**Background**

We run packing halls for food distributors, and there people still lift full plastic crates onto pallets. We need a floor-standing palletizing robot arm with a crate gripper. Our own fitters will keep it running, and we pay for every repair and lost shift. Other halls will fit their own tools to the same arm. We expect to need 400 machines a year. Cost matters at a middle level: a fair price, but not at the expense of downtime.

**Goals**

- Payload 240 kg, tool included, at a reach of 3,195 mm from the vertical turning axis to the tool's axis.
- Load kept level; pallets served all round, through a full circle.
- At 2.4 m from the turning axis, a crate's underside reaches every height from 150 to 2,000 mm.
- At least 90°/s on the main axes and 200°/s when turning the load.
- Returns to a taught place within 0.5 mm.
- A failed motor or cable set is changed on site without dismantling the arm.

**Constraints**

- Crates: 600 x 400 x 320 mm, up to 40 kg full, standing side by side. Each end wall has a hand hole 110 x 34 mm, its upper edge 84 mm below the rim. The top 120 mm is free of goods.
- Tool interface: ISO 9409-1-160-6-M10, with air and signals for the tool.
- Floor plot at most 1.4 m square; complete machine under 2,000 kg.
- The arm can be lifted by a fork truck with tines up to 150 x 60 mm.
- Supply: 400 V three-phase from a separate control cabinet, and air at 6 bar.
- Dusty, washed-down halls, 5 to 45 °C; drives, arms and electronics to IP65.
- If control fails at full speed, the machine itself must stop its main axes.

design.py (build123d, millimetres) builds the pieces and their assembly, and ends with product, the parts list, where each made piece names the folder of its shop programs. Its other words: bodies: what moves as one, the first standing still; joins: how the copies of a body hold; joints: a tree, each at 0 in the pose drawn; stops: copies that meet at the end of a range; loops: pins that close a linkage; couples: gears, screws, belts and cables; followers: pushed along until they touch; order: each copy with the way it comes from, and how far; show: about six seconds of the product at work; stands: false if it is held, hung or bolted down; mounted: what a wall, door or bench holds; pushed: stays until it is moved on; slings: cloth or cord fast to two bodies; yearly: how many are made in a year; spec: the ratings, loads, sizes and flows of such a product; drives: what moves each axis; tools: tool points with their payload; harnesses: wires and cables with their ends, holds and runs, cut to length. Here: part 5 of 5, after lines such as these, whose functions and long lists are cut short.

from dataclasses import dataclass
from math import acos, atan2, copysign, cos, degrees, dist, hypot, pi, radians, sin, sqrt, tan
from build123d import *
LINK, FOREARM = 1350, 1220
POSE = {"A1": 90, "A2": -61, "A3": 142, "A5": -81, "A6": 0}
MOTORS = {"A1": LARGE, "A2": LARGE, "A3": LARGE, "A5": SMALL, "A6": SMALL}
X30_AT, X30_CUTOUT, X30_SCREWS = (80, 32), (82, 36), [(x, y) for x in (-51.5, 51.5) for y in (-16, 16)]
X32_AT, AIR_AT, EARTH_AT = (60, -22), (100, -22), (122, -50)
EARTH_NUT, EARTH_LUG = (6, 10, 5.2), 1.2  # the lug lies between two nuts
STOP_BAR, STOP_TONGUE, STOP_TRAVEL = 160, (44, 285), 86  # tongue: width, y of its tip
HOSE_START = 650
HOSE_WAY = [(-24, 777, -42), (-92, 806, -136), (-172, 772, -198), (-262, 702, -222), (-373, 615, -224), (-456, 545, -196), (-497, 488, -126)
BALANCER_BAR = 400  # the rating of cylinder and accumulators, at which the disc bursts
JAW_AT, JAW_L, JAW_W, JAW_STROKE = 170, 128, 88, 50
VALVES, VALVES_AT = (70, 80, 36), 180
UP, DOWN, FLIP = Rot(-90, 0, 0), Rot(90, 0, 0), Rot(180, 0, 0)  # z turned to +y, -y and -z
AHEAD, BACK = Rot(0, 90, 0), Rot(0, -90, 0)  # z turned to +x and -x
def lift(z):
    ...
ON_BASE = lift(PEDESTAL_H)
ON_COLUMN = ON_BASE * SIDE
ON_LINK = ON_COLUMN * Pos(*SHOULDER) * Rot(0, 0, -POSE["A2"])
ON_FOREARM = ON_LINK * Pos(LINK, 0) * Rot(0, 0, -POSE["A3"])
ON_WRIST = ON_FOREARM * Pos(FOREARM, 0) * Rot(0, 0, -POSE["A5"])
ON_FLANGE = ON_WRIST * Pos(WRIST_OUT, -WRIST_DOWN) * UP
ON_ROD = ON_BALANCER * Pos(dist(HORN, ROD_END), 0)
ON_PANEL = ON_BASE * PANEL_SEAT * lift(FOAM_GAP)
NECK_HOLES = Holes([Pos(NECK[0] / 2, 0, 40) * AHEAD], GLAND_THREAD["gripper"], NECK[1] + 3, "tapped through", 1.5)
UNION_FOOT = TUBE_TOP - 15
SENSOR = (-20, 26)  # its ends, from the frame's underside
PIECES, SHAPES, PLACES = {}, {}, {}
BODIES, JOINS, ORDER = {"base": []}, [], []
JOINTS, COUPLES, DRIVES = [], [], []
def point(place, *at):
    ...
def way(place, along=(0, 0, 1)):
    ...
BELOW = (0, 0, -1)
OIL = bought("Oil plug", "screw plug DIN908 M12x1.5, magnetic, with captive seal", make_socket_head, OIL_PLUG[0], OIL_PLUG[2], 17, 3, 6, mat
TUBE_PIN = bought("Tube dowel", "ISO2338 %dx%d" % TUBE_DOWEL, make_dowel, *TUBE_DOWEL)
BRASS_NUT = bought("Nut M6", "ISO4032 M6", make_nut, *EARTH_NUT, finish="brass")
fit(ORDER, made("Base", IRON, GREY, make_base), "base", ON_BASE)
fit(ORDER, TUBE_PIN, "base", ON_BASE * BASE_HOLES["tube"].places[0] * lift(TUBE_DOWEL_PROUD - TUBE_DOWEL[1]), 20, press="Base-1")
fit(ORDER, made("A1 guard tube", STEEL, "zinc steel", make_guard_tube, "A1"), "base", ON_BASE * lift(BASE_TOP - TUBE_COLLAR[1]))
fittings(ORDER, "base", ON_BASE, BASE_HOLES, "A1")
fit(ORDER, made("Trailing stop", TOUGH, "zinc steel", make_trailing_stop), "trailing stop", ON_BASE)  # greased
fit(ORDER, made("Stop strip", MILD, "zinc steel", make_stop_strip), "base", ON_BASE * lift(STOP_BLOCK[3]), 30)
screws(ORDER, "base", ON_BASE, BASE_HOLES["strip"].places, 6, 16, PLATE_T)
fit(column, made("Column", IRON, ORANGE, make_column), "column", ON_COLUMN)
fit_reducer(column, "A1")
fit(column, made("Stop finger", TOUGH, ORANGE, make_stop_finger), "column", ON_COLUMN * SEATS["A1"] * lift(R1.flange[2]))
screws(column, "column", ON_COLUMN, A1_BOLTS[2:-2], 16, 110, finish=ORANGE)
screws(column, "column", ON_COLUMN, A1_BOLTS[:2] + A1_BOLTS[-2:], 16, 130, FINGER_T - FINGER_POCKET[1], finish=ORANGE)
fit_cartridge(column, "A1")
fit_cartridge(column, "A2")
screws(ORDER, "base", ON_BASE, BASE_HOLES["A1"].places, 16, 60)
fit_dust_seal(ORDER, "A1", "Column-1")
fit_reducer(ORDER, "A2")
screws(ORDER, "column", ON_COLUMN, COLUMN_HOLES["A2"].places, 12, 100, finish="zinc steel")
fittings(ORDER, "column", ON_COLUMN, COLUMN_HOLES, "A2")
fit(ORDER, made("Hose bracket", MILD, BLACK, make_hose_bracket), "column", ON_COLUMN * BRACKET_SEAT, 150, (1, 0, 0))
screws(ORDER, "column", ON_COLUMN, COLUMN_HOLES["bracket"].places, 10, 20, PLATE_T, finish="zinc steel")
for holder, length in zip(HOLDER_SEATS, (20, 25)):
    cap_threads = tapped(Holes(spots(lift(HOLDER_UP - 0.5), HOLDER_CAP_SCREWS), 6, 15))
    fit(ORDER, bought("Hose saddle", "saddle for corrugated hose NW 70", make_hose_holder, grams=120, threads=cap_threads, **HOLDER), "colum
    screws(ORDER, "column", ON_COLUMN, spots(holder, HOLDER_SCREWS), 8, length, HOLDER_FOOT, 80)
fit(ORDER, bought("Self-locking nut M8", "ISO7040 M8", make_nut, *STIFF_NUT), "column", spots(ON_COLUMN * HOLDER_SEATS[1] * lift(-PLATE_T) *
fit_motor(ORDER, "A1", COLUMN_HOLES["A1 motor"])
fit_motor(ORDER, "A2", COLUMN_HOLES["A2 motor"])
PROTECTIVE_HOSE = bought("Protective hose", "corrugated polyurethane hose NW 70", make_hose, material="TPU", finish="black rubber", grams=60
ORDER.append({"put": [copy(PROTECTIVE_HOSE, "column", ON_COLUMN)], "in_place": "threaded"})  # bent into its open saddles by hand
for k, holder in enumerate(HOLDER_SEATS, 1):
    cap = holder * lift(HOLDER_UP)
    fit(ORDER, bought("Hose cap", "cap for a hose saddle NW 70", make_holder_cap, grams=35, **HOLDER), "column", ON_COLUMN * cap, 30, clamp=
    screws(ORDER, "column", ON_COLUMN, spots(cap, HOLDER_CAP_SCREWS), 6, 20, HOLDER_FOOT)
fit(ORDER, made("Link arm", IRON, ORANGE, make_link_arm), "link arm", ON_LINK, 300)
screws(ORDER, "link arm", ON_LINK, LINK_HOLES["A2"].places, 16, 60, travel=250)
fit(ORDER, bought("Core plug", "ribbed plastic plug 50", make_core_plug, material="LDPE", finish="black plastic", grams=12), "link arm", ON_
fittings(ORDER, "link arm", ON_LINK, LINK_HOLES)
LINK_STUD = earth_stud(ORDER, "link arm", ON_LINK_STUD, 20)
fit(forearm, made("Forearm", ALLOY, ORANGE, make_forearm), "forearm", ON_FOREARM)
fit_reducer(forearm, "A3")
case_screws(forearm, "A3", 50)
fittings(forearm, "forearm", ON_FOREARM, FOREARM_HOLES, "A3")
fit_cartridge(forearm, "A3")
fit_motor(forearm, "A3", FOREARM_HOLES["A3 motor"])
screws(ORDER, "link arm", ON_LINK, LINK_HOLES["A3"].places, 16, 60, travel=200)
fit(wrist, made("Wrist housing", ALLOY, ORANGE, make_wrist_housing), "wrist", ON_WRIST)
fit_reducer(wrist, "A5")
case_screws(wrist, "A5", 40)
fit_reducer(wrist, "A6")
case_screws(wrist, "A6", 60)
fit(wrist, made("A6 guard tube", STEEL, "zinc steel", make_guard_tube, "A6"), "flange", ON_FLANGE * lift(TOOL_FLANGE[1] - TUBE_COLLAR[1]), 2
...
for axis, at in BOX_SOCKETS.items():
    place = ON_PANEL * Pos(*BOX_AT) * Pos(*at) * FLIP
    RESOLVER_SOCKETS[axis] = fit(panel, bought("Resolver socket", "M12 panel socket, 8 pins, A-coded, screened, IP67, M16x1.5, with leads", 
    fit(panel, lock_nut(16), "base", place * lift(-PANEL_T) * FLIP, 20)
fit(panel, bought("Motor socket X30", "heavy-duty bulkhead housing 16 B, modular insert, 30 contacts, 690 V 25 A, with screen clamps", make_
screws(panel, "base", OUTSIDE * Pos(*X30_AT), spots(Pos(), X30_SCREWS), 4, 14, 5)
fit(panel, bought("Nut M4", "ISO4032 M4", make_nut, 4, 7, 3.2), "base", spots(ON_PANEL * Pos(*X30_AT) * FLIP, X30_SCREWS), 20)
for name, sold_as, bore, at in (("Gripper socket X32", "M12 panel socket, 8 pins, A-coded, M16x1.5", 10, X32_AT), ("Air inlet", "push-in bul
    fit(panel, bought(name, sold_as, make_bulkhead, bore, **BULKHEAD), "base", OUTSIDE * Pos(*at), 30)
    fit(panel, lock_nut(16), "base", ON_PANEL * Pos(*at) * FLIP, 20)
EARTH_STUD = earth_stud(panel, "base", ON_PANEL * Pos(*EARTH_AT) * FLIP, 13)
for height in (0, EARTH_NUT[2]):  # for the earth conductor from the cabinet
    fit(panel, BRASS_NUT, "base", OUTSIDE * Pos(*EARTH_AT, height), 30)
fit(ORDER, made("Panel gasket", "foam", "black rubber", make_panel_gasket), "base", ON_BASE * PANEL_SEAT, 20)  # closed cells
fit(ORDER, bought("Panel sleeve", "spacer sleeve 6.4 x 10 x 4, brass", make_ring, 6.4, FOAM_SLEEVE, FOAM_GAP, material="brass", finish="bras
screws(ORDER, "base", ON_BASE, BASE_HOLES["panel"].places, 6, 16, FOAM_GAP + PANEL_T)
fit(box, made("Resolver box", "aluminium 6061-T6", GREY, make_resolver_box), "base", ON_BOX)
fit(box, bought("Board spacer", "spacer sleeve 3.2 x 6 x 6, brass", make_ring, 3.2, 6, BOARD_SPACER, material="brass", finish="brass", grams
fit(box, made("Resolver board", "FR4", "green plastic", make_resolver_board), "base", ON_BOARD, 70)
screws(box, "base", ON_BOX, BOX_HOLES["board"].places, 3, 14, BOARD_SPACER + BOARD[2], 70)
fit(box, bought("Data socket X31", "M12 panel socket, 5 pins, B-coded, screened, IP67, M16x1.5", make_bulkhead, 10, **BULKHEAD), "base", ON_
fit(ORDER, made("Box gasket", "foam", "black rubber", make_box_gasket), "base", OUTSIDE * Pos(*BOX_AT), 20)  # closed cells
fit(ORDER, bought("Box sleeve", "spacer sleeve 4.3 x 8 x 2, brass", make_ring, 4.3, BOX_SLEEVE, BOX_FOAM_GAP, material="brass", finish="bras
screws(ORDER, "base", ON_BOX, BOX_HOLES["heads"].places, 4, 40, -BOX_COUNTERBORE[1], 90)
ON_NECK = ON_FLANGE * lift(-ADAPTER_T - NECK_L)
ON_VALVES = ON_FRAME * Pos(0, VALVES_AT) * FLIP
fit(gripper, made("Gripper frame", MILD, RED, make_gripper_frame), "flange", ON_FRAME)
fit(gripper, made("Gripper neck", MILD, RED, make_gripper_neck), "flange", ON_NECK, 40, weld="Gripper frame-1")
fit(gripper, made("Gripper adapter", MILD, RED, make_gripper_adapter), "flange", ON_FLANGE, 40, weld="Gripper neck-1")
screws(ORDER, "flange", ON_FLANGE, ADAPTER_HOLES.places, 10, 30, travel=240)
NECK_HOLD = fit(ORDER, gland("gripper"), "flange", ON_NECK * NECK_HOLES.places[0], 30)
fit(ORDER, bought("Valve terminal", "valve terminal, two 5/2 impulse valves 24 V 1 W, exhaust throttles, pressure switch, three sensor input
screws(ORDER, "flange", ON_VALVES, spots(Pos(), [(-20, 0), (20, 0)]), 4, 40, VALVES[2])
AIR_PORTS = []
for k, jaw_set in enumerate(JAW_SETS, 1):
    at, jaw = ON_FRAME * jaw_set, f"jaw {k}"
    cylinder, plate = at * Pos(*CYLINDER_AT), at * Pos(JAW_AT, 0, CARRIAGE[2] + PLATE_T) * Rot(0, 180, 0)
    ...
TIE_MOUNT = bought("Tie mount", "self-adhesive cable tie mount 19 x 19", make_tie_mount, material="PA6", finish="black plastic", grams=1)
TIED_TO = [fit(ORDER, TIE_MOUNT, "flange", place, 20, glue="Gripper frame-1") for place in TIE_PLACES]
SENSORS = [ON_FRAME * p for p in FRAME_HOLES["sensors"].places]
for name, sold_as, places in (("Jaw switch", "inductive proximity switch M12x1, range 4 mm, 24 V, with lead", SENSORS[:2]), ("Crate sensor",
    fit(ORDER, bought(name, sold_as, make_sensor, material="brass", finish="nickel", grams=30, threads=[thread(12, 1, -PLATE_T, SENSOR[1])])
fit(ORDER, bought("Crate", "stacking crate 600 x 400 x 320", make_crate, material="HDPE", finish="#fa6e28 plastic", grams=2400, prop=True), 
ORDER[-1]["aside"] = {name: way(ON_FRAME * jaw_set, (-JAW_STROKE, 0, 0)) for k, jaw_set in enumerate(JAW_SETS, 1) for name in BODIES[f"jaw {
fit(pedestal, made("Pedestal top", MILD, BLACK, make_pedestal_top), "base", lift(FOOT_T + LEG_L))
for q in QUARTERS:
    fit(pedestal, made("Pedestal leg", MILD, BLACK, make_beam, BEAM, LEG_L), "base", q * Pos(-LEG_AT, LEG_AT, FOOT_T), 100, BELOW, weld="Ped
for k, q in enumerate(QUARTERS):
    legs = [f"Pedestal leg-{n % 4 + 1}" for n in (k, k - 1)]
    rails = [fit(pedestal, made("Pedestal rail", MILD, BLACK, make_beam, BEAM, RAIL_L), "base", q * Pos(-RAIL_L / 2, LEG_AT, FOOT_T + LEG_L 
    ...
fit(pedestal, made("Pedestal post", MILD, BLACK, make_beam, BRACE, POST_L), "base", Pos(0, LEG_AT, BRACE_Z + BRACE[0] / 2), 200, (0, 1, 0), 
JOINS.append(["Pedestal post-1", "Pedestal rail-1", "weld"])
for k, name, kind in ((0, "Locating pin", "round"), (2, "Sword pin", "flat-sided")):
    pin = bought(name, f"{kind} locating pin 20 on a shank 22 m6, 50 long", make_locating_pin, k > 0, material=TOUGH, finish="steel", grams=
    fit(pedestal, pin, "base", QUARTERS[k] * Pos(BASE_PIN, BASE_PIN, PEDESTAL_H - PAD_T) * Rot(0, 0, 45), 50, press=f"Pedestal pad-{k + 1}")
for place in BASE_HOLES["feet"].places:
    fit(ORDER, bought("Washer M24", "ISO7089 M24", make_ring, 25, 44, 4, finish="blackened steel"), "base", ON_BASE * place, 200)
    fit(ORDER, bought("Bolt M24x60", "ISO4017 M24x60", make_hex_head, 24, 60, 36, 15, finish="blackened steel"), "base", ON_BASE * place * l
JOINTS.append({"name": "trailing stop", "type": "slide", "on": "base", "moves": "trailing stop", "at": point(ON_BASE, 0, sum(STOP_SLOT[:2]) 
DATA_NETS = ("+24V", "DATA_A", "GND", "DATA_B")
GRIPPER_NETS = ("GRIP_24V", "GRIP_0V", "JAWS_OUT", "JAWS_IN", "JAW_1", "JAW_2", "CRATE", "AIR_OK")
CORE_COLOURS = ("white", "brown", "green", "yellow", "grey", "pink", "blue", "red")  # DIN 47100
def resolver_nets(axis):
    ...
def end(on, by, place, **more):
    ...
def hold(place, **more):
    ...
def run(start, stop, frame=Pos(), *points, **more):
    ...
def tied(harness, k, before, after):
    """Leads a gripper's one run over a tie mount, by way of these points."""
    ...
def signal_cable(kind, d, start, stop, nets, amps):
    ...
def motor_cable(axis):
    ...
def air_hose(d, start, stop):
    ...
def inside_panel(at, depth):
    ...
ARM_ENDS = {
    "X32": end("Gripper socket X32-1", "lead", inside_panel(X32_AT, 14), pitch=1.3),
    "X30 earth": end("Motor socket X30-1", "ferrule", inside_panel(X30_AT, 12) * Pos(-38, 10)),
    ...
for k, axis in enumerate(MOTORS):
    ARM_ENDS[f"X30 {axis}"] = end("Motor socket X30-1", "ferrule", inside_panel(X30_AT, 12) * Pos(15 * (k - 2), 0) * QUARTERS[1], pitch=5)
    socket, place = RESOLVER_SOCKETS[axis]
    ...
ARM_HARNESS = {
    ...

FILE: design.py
    "runs": [
        *(run("fan", name) for name in ARM_ENDS if name.startswith(("X3", "air", "box"))),
        run("base", "fan", ON_BASE, (225, 130, 40), (155, 180, 46), cover="ties"),
        run("base", "star", ON_COLUMN, (-150, 48, -25), (-50, 105, -22), (0, 230, 0), (0, 450, 0), (0, HOSE_START + 40, 0), *HOSE_WAY),  # twists along A1 and in the hose
        run("star", "column", ON_COLUMN, (-480, 462, 62), (-425, 455, 84), (-372, 462, 50), cover="braid"),
        run("column", "A1 power", ON_COLUMN, (-305, 560, -72)),
        run("column", "A1 resolver", ON_COLUMN, (-315, 560, -78), (-296, 640, -80)),
        run("column", "pod", ON_COLUMN, (-270, 545, -104), (-110, 580, -106), cover="braid"),
        run("pod", "A2 power", ON_COLUMN, (150, 572, -80), (196, 540, -135), (228, 528, -200)),
        run("pod", "A2 resolver", ON_COLUMN, (146, 578, -84), (184, 552, -140), (214, 534, -215), (238, 545, -285)),
        run("star", "shoulder", ON_COLUMN, (-470, 475, 220), (-250, 530, 400), (60, 610, 490), (270, 660, 510), cover="braid"),
        run("shoulder", "link earth", ON_LINK, (-2, 0, 290), (-4, 0, 215)),
        run("shoulder", "elbow", ON_LINK, (40, 0, 272), (200, 0, 250), (LINK - 200, 0, 258), (LINK - 35, 0, 280), cover="braid"),
        run("elbow", "top", ON_FOREARM, (25, 28, 510), (95, 104, 545), (170, 186, 450), (185, 202, 200), cover="braid"),
        run("top", "side", ON_FOREARM, (180, 168, -68), cover="braid"),
        run("side", "A3 power", ON_FOREARM, (165, -80, -120), (140, -180, -215), (112, -150, -302)),
        run("side", "A3 resolver", ON_FOREARM, (172, -80, -125), (150, -180, -240), (114, -150, -352)),
        run("elbow", "hatch", ON_FOREARM, (45, 0, 495), (190, 15, 530), (350, 35, 400), cover="braid"),
        run("hatch", "tip", ON_FOREARM, (420, 38, 60), (540, 30, 35), (900, 5, 80), (FOREARM - 120, 0, 84), (FOREARM - 25, 0, 104), cover="braid"),
        run("tip", "wrist", ON_WRIST, (25, -5, 300), (115, -20, 345), (205, -37, 270), cover="braid"),
        run("wrist", "A5 power", ON_WRIST, (218, -30, -60), (208, -8, -170), (165, 26, -222)),
        run("wrist", "A5 resolver", ON_WRIST, (224, -34, -60), (218, -14, -190), (165, 26, -268)),
        run("wrist", "A6 power", ON_WRIST, (220, -24, 5)),
        run("wrist", "A6 resolver", ON_WRIST, (218, -5, 5)),
        run("wrist", "slip ring", ON_WRIST, (226, -10, 30), (240, 40, 20), (272, 36, 20)),
        run("wrist", "union", ON_WRIST, (230, -14, 18), (240, 36, 2), (272, 32, 0)),
    ],
    "cables": [
        *map(motor_cable, MOTORS),
        *(signal_cable("8x0.14 screened torsion robot cable, twisted pairs", 5.4, f"box {axis}", f"{axis} resolver", resolver_nets(axis), 0.03) for axis in MOTORS),
        signal_cable("8x0.25 robot cable", 6.3, "X32", "slip ring", GRIPPER_NETS, 0.3),
        air_hose(6, "air in", "union"),
    ],
    "wires": [["PE", "X30 earth.1", "link earth.1", "4 mm2 green-yellow"]],  # the other links are earthed through their motors
}

DATA_LEAD = {
    "name": "Data lead",
    "after": "Data socket X31-1",
    "ends": {"X31": end("Data socket X31-1", "lead", ON_X31 * lift(-14) * FLIP, pitch=2), "board": {"board": "Resolver board-1", "ref": "J6"}},
    "runs": [run("X31", "board", cover="twisted")],
    "wires": [[net, f"X31.{k}", f"board.{k}", f"AWG24 {colour}", 0.2] for k, (net, colour) in enumerate(zip(DATA_NETS, ("brown", "white", "blue", "black")), 1)],
}
EARTH_LEAD = {
    "name": "Earth lead",
    "after": EARTH_STUD,
    "ends": {"X30": end("Motor socket X30-1", "ferrule", inside_panel(X30_AT, 12) * Pos(37, 10)), "stud": end(EARTH_STUD, "ring M6", ON_PANEL * Pos(*EARTH_AT, -EARTH_NUT[2]) * UP, row=way(ON_PANEL, BELOW))},
    "runs": [run("X30", "stud", ON_BASE, (-128, 372, 128), (-126, 400, 102))],
    "wires": [["PE", "X30.1", "stud.1", "4 mm2 green-yellow"]],
}

VALVE_FACE = ON_VALVES * Pos(0, VALVES[1] / 2, VALVES[2] / 2) * UP
VALVE_SIDE = ON_VALVES * Pos(VALVES[0] / 2, 0, VALVES[2] / 2) * AHEAD
UNDER_UNION = ON_UNION * lift(UNION_FOOT) * FLIP
GRIPPER_FEED = {
    "name": "Gripper feed",
    "ends": {
        "ring": end("Rotary union rotor-1", "lead", UNDER_UNION * Pos(0, -10), pitch=1.3, after="Rotary union rotor-1"),
        "rotor": end("Rotary union rotor-1", "fitting", UNDER_UNION * Pos(0, 10), after="Rotary union rotor-1"),
        "valves": end("Valve terminal-1", "M12 8", VALVE_FACE * Pos(8, -6), fitted_in_place=True),
        "supply": end("Valve terminal-1", "fitting", VALVE_FACE * Pos(-8, -6)),
    },
    "holds": {"neck": hold(ON_NECK * NECK_HOLES.places[0] * lift(10), by=NECK_HOLD), "tube": hold(ON_FLANGE * lift(90))},
    "runs": [run("neck", "tube", ON_FLANGE, (8, 0, -95), (0, 0, 0), cover="braid"), run("tube", "ring"), run("tube", "rotor"), run("neck", "valves"), run("neck", "supply")],
    "cables": [signal_cable("8x0.25 robot cable", 6.3, "ring", "valves", GRIPPER_NETS, 0.3), air_hose(6, "rotor", "supply")],
}
HARNESSES = [ARM_HARNESS, DATA_LEAD, EARTH_LEAD, GRIPPER_FEED]
for k, (axis, (socket, place)) in enumerate(RESOLVER_SOCKETS.items(), 1):  # long enough to be unplugged with the hood lifted
    ends = {"socket": end(socket, "lead", place * lift(-14) * FLIP, pitch=1.3), f"board {axis}": {"board": "Resolver board-1", "ref": f"J{k}", "keyed": "numbered by axis"}}
    wires = [[net, f"socket.{pin}", f"board {axis}.{pin}", f"AWG26 {colour}", 0.03] for pin, (net, colour) in enumerate(zip(resolver_nets(axis), CORE_COLOURS), 1)]
    HARNESSES.append({"name": f"{axis} pigtail", "after": "Box gasket-1", "ends": ends, "runs": [run(*ends, cover="twisted")], "wires": wires})
HOSE_PORTS = [(-19, [(200, -30, -140), (140, -74, -122)]), (-29, [(222, -40, -138), (200, -70, -120)]), (19, [(190, 36, -142), (110, 76, -124)]), (29, [(110, 100, -140), (44, 94, -124)])]
for k, ((fitting, place), (x, points)) in enumerate(zip(AIR_PORTS, HOSE_PORTS), 1):
    ends = {"valve": end("Valve terminal-1", "fitting", VALVE_FACE * Pos(x, 8)), f"port {k}": end(fitting, "fitting", place)}
    HARNESSES.append({"name": f"Jaw hose {k}", "ends": ends, "runs": [run(*ends, ON_FLANGE, *points)], "cables": [air_hose(4, *ends)]})
tied(HARNESSES[-1], 0, [], HOSE_PORTS[-1][1])
SENSOR_INPUTS = [(-22, [(324, 92, -145), (346, 66, -150)]), (0, [(276, 100, -140), (130, 108, -126), (0, 98, -128), (-84, 66, -122)]), (22, [(250, 88, -142), (168, 90, -122)])]
for k, (sensor, place, net, (y, points)) in enumerate(zip(("Jaw switch-1", "Jaw switch-2", "Crate sensor-1"), SENSORS, GRIPPER_NETS[4:], SENSOR_INPUTS), 1):
    ends = {"input": end("Valve terminal-1", "M8 3", VALVE_SIDE * Pos(0, y), keyed="numbered"), f"sensor {k}": end(sensor, "lead", place * lift(SENSOR[0]) * FLIP, pitch=1)}
    cores = [[name, pin, pin, colour, 0.03] for name, pin, colour in ((GRIPPER_NETS[0], "1", "brown"), (net, "2", "black"), (GRIPPER_NETS[1], "3", "blue"))]
    HARNESSES.append({"name": f"Sensor lead {k}", "ends": ends, "runs": [run(*ends, ON_FLANGE, *points)], "cables": [{"kind": "3x0.14 cable", "d": 3, "from": "input", "to": f"sensor {k}", "cores": cores}]})
tied(HARNESSES[-3], 1, SENSOR_INPUTS[0][1], [(346, -34, -132), (332, -54, -116)])


def copies(piece):
    make, *sizes = SHAPES[piece]
    shape = make(*sizes)
    return [place * shape for place in PLACES[piece]]


def move(a1, a2, a3, a6, seconds):
    values = {"A1": a1, "A2": a2, "A3": a3, "A5": -a2 - a3, "A6": a6}
    return {"move": {axis: value - POSE[axis] for axis, value in values.items()}, "seconds": seconds}


def grip(reach):
    return {"move": {"jaw 1": reach, "jaw 2": reach}, "seconds": 0.3}


if __name__ == "__main__":
    assembly = Compound(children=[
        *copies("Base"),  # Base
        *copies("Tube dowel"),  # Tube dowel
        *copies("A1 guard tube"),  # A1 guard tube
        *copies("Stop buffer"),  # Stop buffer
        *copies("Screw M8x20"),  # Screw M8x20
        *copies("Trailing stop"),  # Trailing stop
        *copies("Stop strip"),  # Stop strip
        *copies("Screw M6x16"),  # Screw M6x16
        *copies("Column"),  # Column
        *copies("A1 reducer case"),  # A1 reducer case
        *copies("A1 reducer carrier"),  # A1 reducer carrier
        *copies("A1 reducer hold flange"),  # A1 reducer hold flange
        *copies("A1 output seal"),  # A1 output seal
        *copies("A1 main bearing outer ring"),  # A1 main bearing outer ring
        *copies("A1 main bearing inner ring"),  # A1 main bearing inner ring
        *copies("A1 crankshaft"),  # A1 crankshaft
        *copies("A1 crank gear"),  # A1 crank gear
        *copies("A1 crank bearing"),  # A1 crank bearing
        *copies("A1 needle cage"),  # A1 needle cage
        *copies("A1 cycloidal disc"),  # A1 cycloidal disc
        *copies("A1 tube seal"),  # A1 tube seal
        *copies("A1 lower centre bearing outer ring"),  # A1 lower centre bearing outer ring
        *copies("A1 lower centre bearing inner ring"),  # A1 lower centre bearing inner ring
        *copies("A1 centre gear"),  # A1 centre gear
        *copies("A1 centre bearing outer ring"),  # A1 centre bearing outer ring
        *copies("A1 centre bearing inner ring"),  # A1 centre bearing inner ring
        *copies("O-ring 391"),  # O-ring 391
        *copies("O-ring 120"),  # O-ring 120
        *copies("Oil plug"),  # Oil plug
        *copies("Stop finger"),  # Stop finger
        *copies("Screw M16x110"),  # Screw M16x110
        *copies("Screw M16x130"),  # Screw M16x130
        *copies("A1 gauge holder"),  # A1 gauge holder
        *copies("Screw M6x14"),  # Screw M6x14
        *copies("Spring pin"),  # Spring pin
        *copies("Zeroing cartridge 38"),  # Zeroing cartridge 38
        *copies("Zeroing cartridge 80"),  # Zeroing cartridge 80
        *copies("Screw M16x60"),  # Screw M16x60
        *copies("A1 dust seal"),  # A1 dust seal
        *copies("A2 reducer case"),  # A2 reducer case
        *copies("A2 reducer carrier"),  # A2 reducer carrier
        *copies("A2 reducer hold flange"),  # A2 reducer hold flange
        *copies("A2 output seal"),  # A2 output seal
        *copies("A2 main bearing outer ring"),  # A2 main bearing outer ring
        *copies("A2 main bearing inner ring"),  # A2 main bearing inner ring
        *copies("A2 crankshaft"),  # A2 crankshaft
        *copies("A2 crank gear"),  # A2 crank gear
        *copies("A2 crank bearing"),  # A2 crank bearing
        *copies("A2 needle cage"),  # A2 needle cage
        *copies("A2 cycloidal disc"),  # A2 cycloidal disc
        *copies("O-ring 283"),  # O-ring 283
        *copies("O-ring 51"),  # O-ring 51
        *copies("Screw M12x100"),  # Screw M12x100
        *copies("Shoulder buffer"),  # Shoulder buffer
        *copies("Hose bracket"),  # Hose bracket
        *copies("Screw M10x20"),  # Screw M10x20
        *copies("Hose saddle"),  # Hose saddle
        *copies("Screw M8x25"),  # Screw M8x25
        *copies("Self-locking nut M8"),  # Self-locking nut M8
        *copies("Main motor stator"),  # Main motor stator
        *copies("Main motor rotor"),  # Main motor rotor
        *copies("Main motor housing"),  # Main motor housing
        *copies("Main motor winding"),  # Main motor winding
        *copies("Main motor end shield"),  # Main motor end shield
        *copies("Main motor brake"),  # Main motor brake
        *copies("Main motor brake disc"),  # Main motor brake disc
        *copies("Main motor cap"),  # Main motor cap
        *copies("Main motor resolver stator"),  # Main motor resolver stator
        *copies("Main motor resolver rotor"),  # Main motor resolver rotor
        *copies("Main motor shaft seal"),  # Main motor shaft seal
        *copies("Main motor bearing outer ring"),  # Main motor bearing outer ring
        *copies("Main motor bearing inner ring"),  # Main motor bearing inner ring
        *copies("Main motor power socket"),  # Main motor power socket
        *copies("Main motor resolver socket"),  # Main motor resolver socket
        *copies("A1 pinion"),  # A1 pinion
        *copies("A1 pinion bearing outer ring"),  # A1 pinion bearing outer ring
        *copies("A1 pinion bearing inner ring"),  # A1 pinion bearing inner ring
        *copies("Circlip 40"),  # Circlip 40
        *copies("Key 6x28"),  # Key 6x28
        *copies("Screw M8x80"),  # Screw M8x80
        *copies("O-ring 116"),  # O-ring 116
        *copies("Screw M12x35"),  # Screw M12x35
        *copies("A2 pinion"),  # A2 pinion
        *copies("Protective hose"),  # Protective hose
        *copies("Hose cap"),  # Hose cap
        *copies("Screw M6x20"),  # Screw M6x20
        *copies("Link arm"),  # Link arm
        *copies("Core plug"),  # Core plug
        *copies("Earth stud"),  # Earth stud
        *copies("Nut M6"),  # Nut M6
        *copies("Forearm"),  # Forearm
        *copies("A3 reducer case"),  # A3 reducer case
        *copies("A3 reducer carrier"),  # A3 reducer carrier
        *copies("A3 reducer hold flange"),  # A3 reducer hold flange
        *copies("A3 output seal"),  # A3 output seal
        *copies("A3 main bearing outer ring"),  # A3 main bearing outer ring
        *copies("A3 main bearing inner ring"),  # A3 main bearing inner ring
        *copies("A3 crankshaft"),  # A3 crankshaft
        *copies("A3 crank gear"),  # A3 crank gear
        *copies("A3 crank bearing"),  # A3 crank bearing
        *copies("A3 needle cage"),  # A3 needle cage
        *copies("A3 cycloidal disc"),  # A3 cycloidal disc
        *copies("O-ring 251"),  # O-ring 251
        *copies("Screw M12x50"),  # Screw M12x50
        *copies("Elbow buffer"),  # Elbow buffer
        *copies("A3 pinion"),  # A3 pinion
        *copies("A3 pinion bearing outer ring"),  # A3 pinion bearing outer ring
        *copies("A3 pinion bearing inner ring"),  # A3 pinion bearing inner ring
        *copies("Circlip 30"),  # Circlip 30
        *copies("Wrist housing"),  # Wrist housing
        *copies("A5 reducer case"),  # A5 reducer case
        *copies("A5 reducer carrier"),  # A5 reducer carrier
        *copies("A5 reducer hold flange"),  # A5 reducer hold flange
        *copies("A5 output seal"),  # A5 output seal
        *copies("A5 main bearing outer ring"),  # A5 main bearing outer ring
        *copies("A5 main bearing inner ring"),  # A5 main bearing inner ring
        *copies("A5 crankshaft"),  # A5 crankshaft
        *copies("A5 crank gear"),  # A5 crank gear
        *copies("A5 crank bearing"),  # A5 crank bearing
        *copies("A5 needle cage"),  # A5 needle cage
        *copies("A5 cycloidal disc"),  # A5 cycloidal disc
        *copies("O-ring 181"),  # O-ring 181
        *copies("O-ring 37"),  # O-ring 37
        *copies("Screw M8x40"),  # Screw M8x40
        *copies("A6 reducer case"),  # A6 reducer case
        *copies("A6 reducer carrier"),  # A6 reducer carrier
        *copies("A6 reducer hold flange"),  # A6 reducer hold flange
        *copies("A6 output seal"),  # A6 output seal
        *copies("A6 main bearing outer ring"),  # A6 main bearing outer ring
        *copies("A6 main bearing inner ring"),  # A6 main bearing inner ring
        *copies("A6 crankshaft"),  # A6 crankshaft
        *copies("A6 crank gear"),  # A6 crank gear
        *copies("A6 crank bearing"),  # A6 crank bearing
        *copies("A6 needle cage"),  # A6 needle cage
        *copies("A6 cycloidal disc"),  # A6 cycloidal disc
        *copies("A6 tube seal"),  # A6 tube seal
        *copies("A6 lower centre bearing outer ring"),  # A6 lower centre bearing outer ring
        *copies("A6 lower centre bearing inner ring"),  # A6 lower centre bearing inner ring
        *copies("A6 centre gear"),  # A6 centre gear
        *copies("A6 centre bearing outer ring"),  # A6 centre bearing outer ring
        *copies("A6 centre bearing inner ring"),  # A6 centre bearing inner ring
        *copies("O-ring 195"),  # O-ring 195
        *copies("O-ring 79"),  # O-ring 79
        *copies("Screw M8x60"),  # Screw M8x60
        *copies("A6 guard tube"),  # A6 guard tube
        *copies("Tool flange"),  # Tool flange
        *copies("Screw M10x25"),  # Screw M10x25
        *copies("Tool dowel"),  # Tool dowel
        *copies("A6 dust seal"),  # A6 dust seal
        *copies("Rotary union stator"),  # Rotary union stator
        *copies("Rotary union rotor"),  # Rotary union rotor
        *copies("Screw M5x16"),  # Screw M5x16
        *copies("A6 gauge holder"),  # A6 gauge holder
        *copies("Wrist motor stator"),  # Wrist motor stator
        *copies("Wrist motor rotor"),  # Wrist motor rotor
        *copies("Wrist motor housing"),  # Wrist motor housing
        *copies("Wrist motor winding"),  # Wrist motor winding
        *copies("Wrist motor end shield"),  # Wrist motor end shield
        *copies("Wrist motor brake"),  # Wrist motor brake
        *copies("Wrist motor brake disc"),  # Wrist motor brake disc
        *copies("Wrist motor cap"),  # Wrist motor cap
        *copies("Wrist motor resolver stator"),  # Wrist motor resolver stator
        *copies("Wrist motor resolver rotor"),  # Wrist motor resolver rotor
        *copies("Wrist motor shaft seal"),  # Wrist motor shaft seal
        *copies("Wrist motor bearing outer ring"),  # Wrist motor bearing outer ring
        *copies("Wrist motor bearing inner ring"),  # Wrist motor bearing inner ring
        *copies("Wrist motor power socket"),  # Wrist motor power socket
        *copies("Wrist motor resolver socket"),  # Wrist motor resolver socket
        *copies("A5 pinion"),  # A5 pinion
        *copies("Key 5x20"),  # Key 5x20
        *copies("Screw M5x50"),  # Screw M5x50
        *copies("O-ring 112"),  # O-ring 112
        *copies("A6 pinion"),  # A6 pinion
        *copies("A6 pinion bearing outer ring"),  # A6 pinion bearing outer ring
        *copies("A6 pinion bearing inner ring"),  # A6 pinion bearing inner ring
        *copies("Clamp ring"),  # Clamp ring
        *copies("Balancer head"),  # Balancer head
        *copies("Guide bush"),  # Guide bush
        *copies("Rod seal"),  # Rod seal
        *copies("Piston rod"),  # Piston rod
        *copies("Piston"),  # Piston
        *copies("Piston seal"),  # Piston seal
        *copies("Balancer barrel"),  # Balancer barrel
        *copies("Back-up ring"),  # Back-up ring
        *copies("O-ring 71"),  # O-ring 71
        *copies("Balancer rear eye"),  # Balancer rear eye
        *copies("Breather"),  # Breather
        *copies("Tie rod"),  # Tie rod
        *copies("Nut M12"),  # Nut M12
        *copies("Bellows"),  # Bellows
        *copies("Bellows clamp 40"),  # Bellows clamp 40
        *copies("Bellows clamp 36"),  # Bellows clamp 36
        *copies("Rod eye"),  # Rod eye
        *copies("Accumulator"),  # Accumulator
        *copies("Pressure gauge"),  # Pressure gauge
        *copies("Bursting disc"),  # Bursting disc
        *copies("Test coupling"),  # Test coupling
        *copies("Eye bearing outer ring"),  # Eye bearing outer ring
        *copies("Eye bearing inner ring"),  # Eye bearing inner ring
        *copies("Circlip 80"),  # Circlip 80
        *copies("Grease nipple"),  # Grease nipple
        *copies("Eye spacer"),  # Eye spacer
        *copies("Pivot pin"),  # Pivot pin
        *copies("Retaining plate"),  # Retaining plate
        *copies("Screw M12x160"),  # Screw M12x160
        *copies("Power plug"),  # Power plug
        *copies("Resolver plug"),  # Resolver plug
        *copies("Cable gland M40"),  # Cable gland M40
        *copies("Cable star"),  # Cable star
        *copies("Cable clamp 35"),  # Cable clamp 35
        *copies("Cable clamp 19"),  # Cable clamp 19
        *copies("Cable clamp 21"),  # Cable clamp 21
        *copies("Link gasket"),  # Link gasket
        *copies("Link cover"),  # Link cover
        *copies("Link seam strip"),  # Link seam strip
        *copies("Cable entry 27"),  # Cable entry 27
        *copies("Forearm gasket"),  # Forearm gasket
        *copies("Forearm cover"),  # Forearm cover
        *copies("Forearm seam strip"),  # Forearm seam strip
        *copies("Cable entry 21"),  # Cable entry 21
        *copies("Connector panel"),  # Connector panel
        *copies("Clinch nut"),  # Clinch nut
        *copies("Resolver socket"),  # Resolver socket
        *copies("Lock nut M16"),  # Lock nut M16
        *copies("Motor socket X30"),  # Motor socket X30
        *copies("Screw M4x14"),  # Screw M4x14
        *copies("Nut M4"),  # Nut M4
        *copies("Gripper socket X32"),  # Gripper socket X32
        *copies("Air inlet"),  # Air inlet
        *copies("Panel gasket"),  # Panel gasket
        *copies("Panel sleeve"),  # Panel sleeve
        *copies("Resolver box"),  # Resolver box
        *copies("Board spacer"),  # Board spacer
        *copies("Resolver board"),  # Resolver board
        *copies("Screw M3x14"),  # Screw M3x14
        *copies("Data socket X31"),  # Data socket X31
        *copies("Box gasket"),  # Box gasket
        *copies("Box sleeve"),  # Box sleeve
        *copies("Screw M4x40"),  # Screw M4x40
        *copies("Gripper frame"),  # Gripper frame
        *copies("Gripper neck"),  # Gripper neck
        *copies("Gripper adapter"),  # Gripper adapter
        *copies("Screw M10x30"),  # Screw M10x30
        *copies("Cable gland M20"),  # Cable gland M20
        *copies("Valve terminal"),  # Valve terminal
        *copies("Guide rail"),  # Guide rail
        *copies("Carriage"),  # Carriage
        *copies("Air cylinder"),  # Air cylinder
        *copies("Air piston"),  # Air piston
        *copies("Air fitting"),  # Air fitting
        *copies("Jaw"),  # Jaw
        *copies("Screw M4x10"),  # Screw M4x10
        *copies("Screw M6x12"),  # Screw M6x12
        *copies("Tie mount"),  # Tie mount

        *copies("Jaw switch"),  # Jaw switch
        *copies("Crate sensor"),  # Crate sensor
        *copies("Crate"),  # Crate
        *copies("Pedestal top"),  # Pedestal top
        *copies("Pedestal leg"),  # Pedestal leg
        *copies("Pedestal rail"),  # Pedestal rail
        *copies("Pedestal brace"),  # Pedestal brace
        *copies("Pedestal foot"),  # Pedestal foot
        *copies("Pedestal pad"),  # Pedestal pad
        *copies("Pedestal post"),  # Pedestal post
        *copies("Locating pin"),  # Locating pin
        *copies("Sword pin"),  # Sword pin
        *copies("Washer M24"),  # Washer M24
        *copies("Bolt M24x60"),  # Bolt M24x60
    ])

product = {
    "name": "Five-axis palletizing robot, 240 kg, with pedestal and crate gripper",
    "yearly": 400,
    "pieces": PIECES,
    "bodies": BODIES,
    "joins": JOINS,
    "joints": JOINTS,
    "loops": [{"between": ["balancer rod", "link arm"], "at": point(ON_ROD), "axis": way(ON_ROD)}],
    "couples": COUPLES,
    "followers": [{"joint": "trailing stop", "between": ["Trailing stop-1", "Stop finger-1"], "pushed": True}],
    "stops": [{"joint": "trailing stop", "at": side * STOP_TRAVEL, "between": ["Trailing stop-1", f"Stop buffer-{k}"]} for k, side in enumerate((-1, 1), 1)],
    "slings": [["Bellows-1", "balancer", "balancer rod"]],  # a bellows: it folds between the two and is never taut
    "drives": DRIVES,  # motor and reducer alone: at full reach and payload the counterbalance carries most of A2
    "tools": [{"on": "Tool flange-1", "at": point(ON_FLANGE), "payload_kg": 240}],
    "harnesses": HARNESSES,
    "order": ORDER,
    "show": [move(90, -80, 115, 0, 1), move(-20, -70, 95, 180, 1.5), move(-20, -8, 83, 180, 1.4), grip(-JAW_STROKE), grip(0), move(-20, -80, 105, 180, 1.3), move(90, -61, 142, 0, 1.5)],
    "stands": False,
    "mounted": [f"Pedestal foot-{k}" for k in range(1, 5)],  # by four floor anchors M20 each, which belong to the site
    "spec": {
        "grams": 1103000 + 660000 + 20000,
        "volts": 400,
        "ip": 65,  # drives, arms and resolver box; the base is open below
        "mates": [["Tool flange-1", "PCD 160"]],
        "loads": [{"in": "Balancer barrel-1", "bar": BALANCER_BAR}],
    },
}
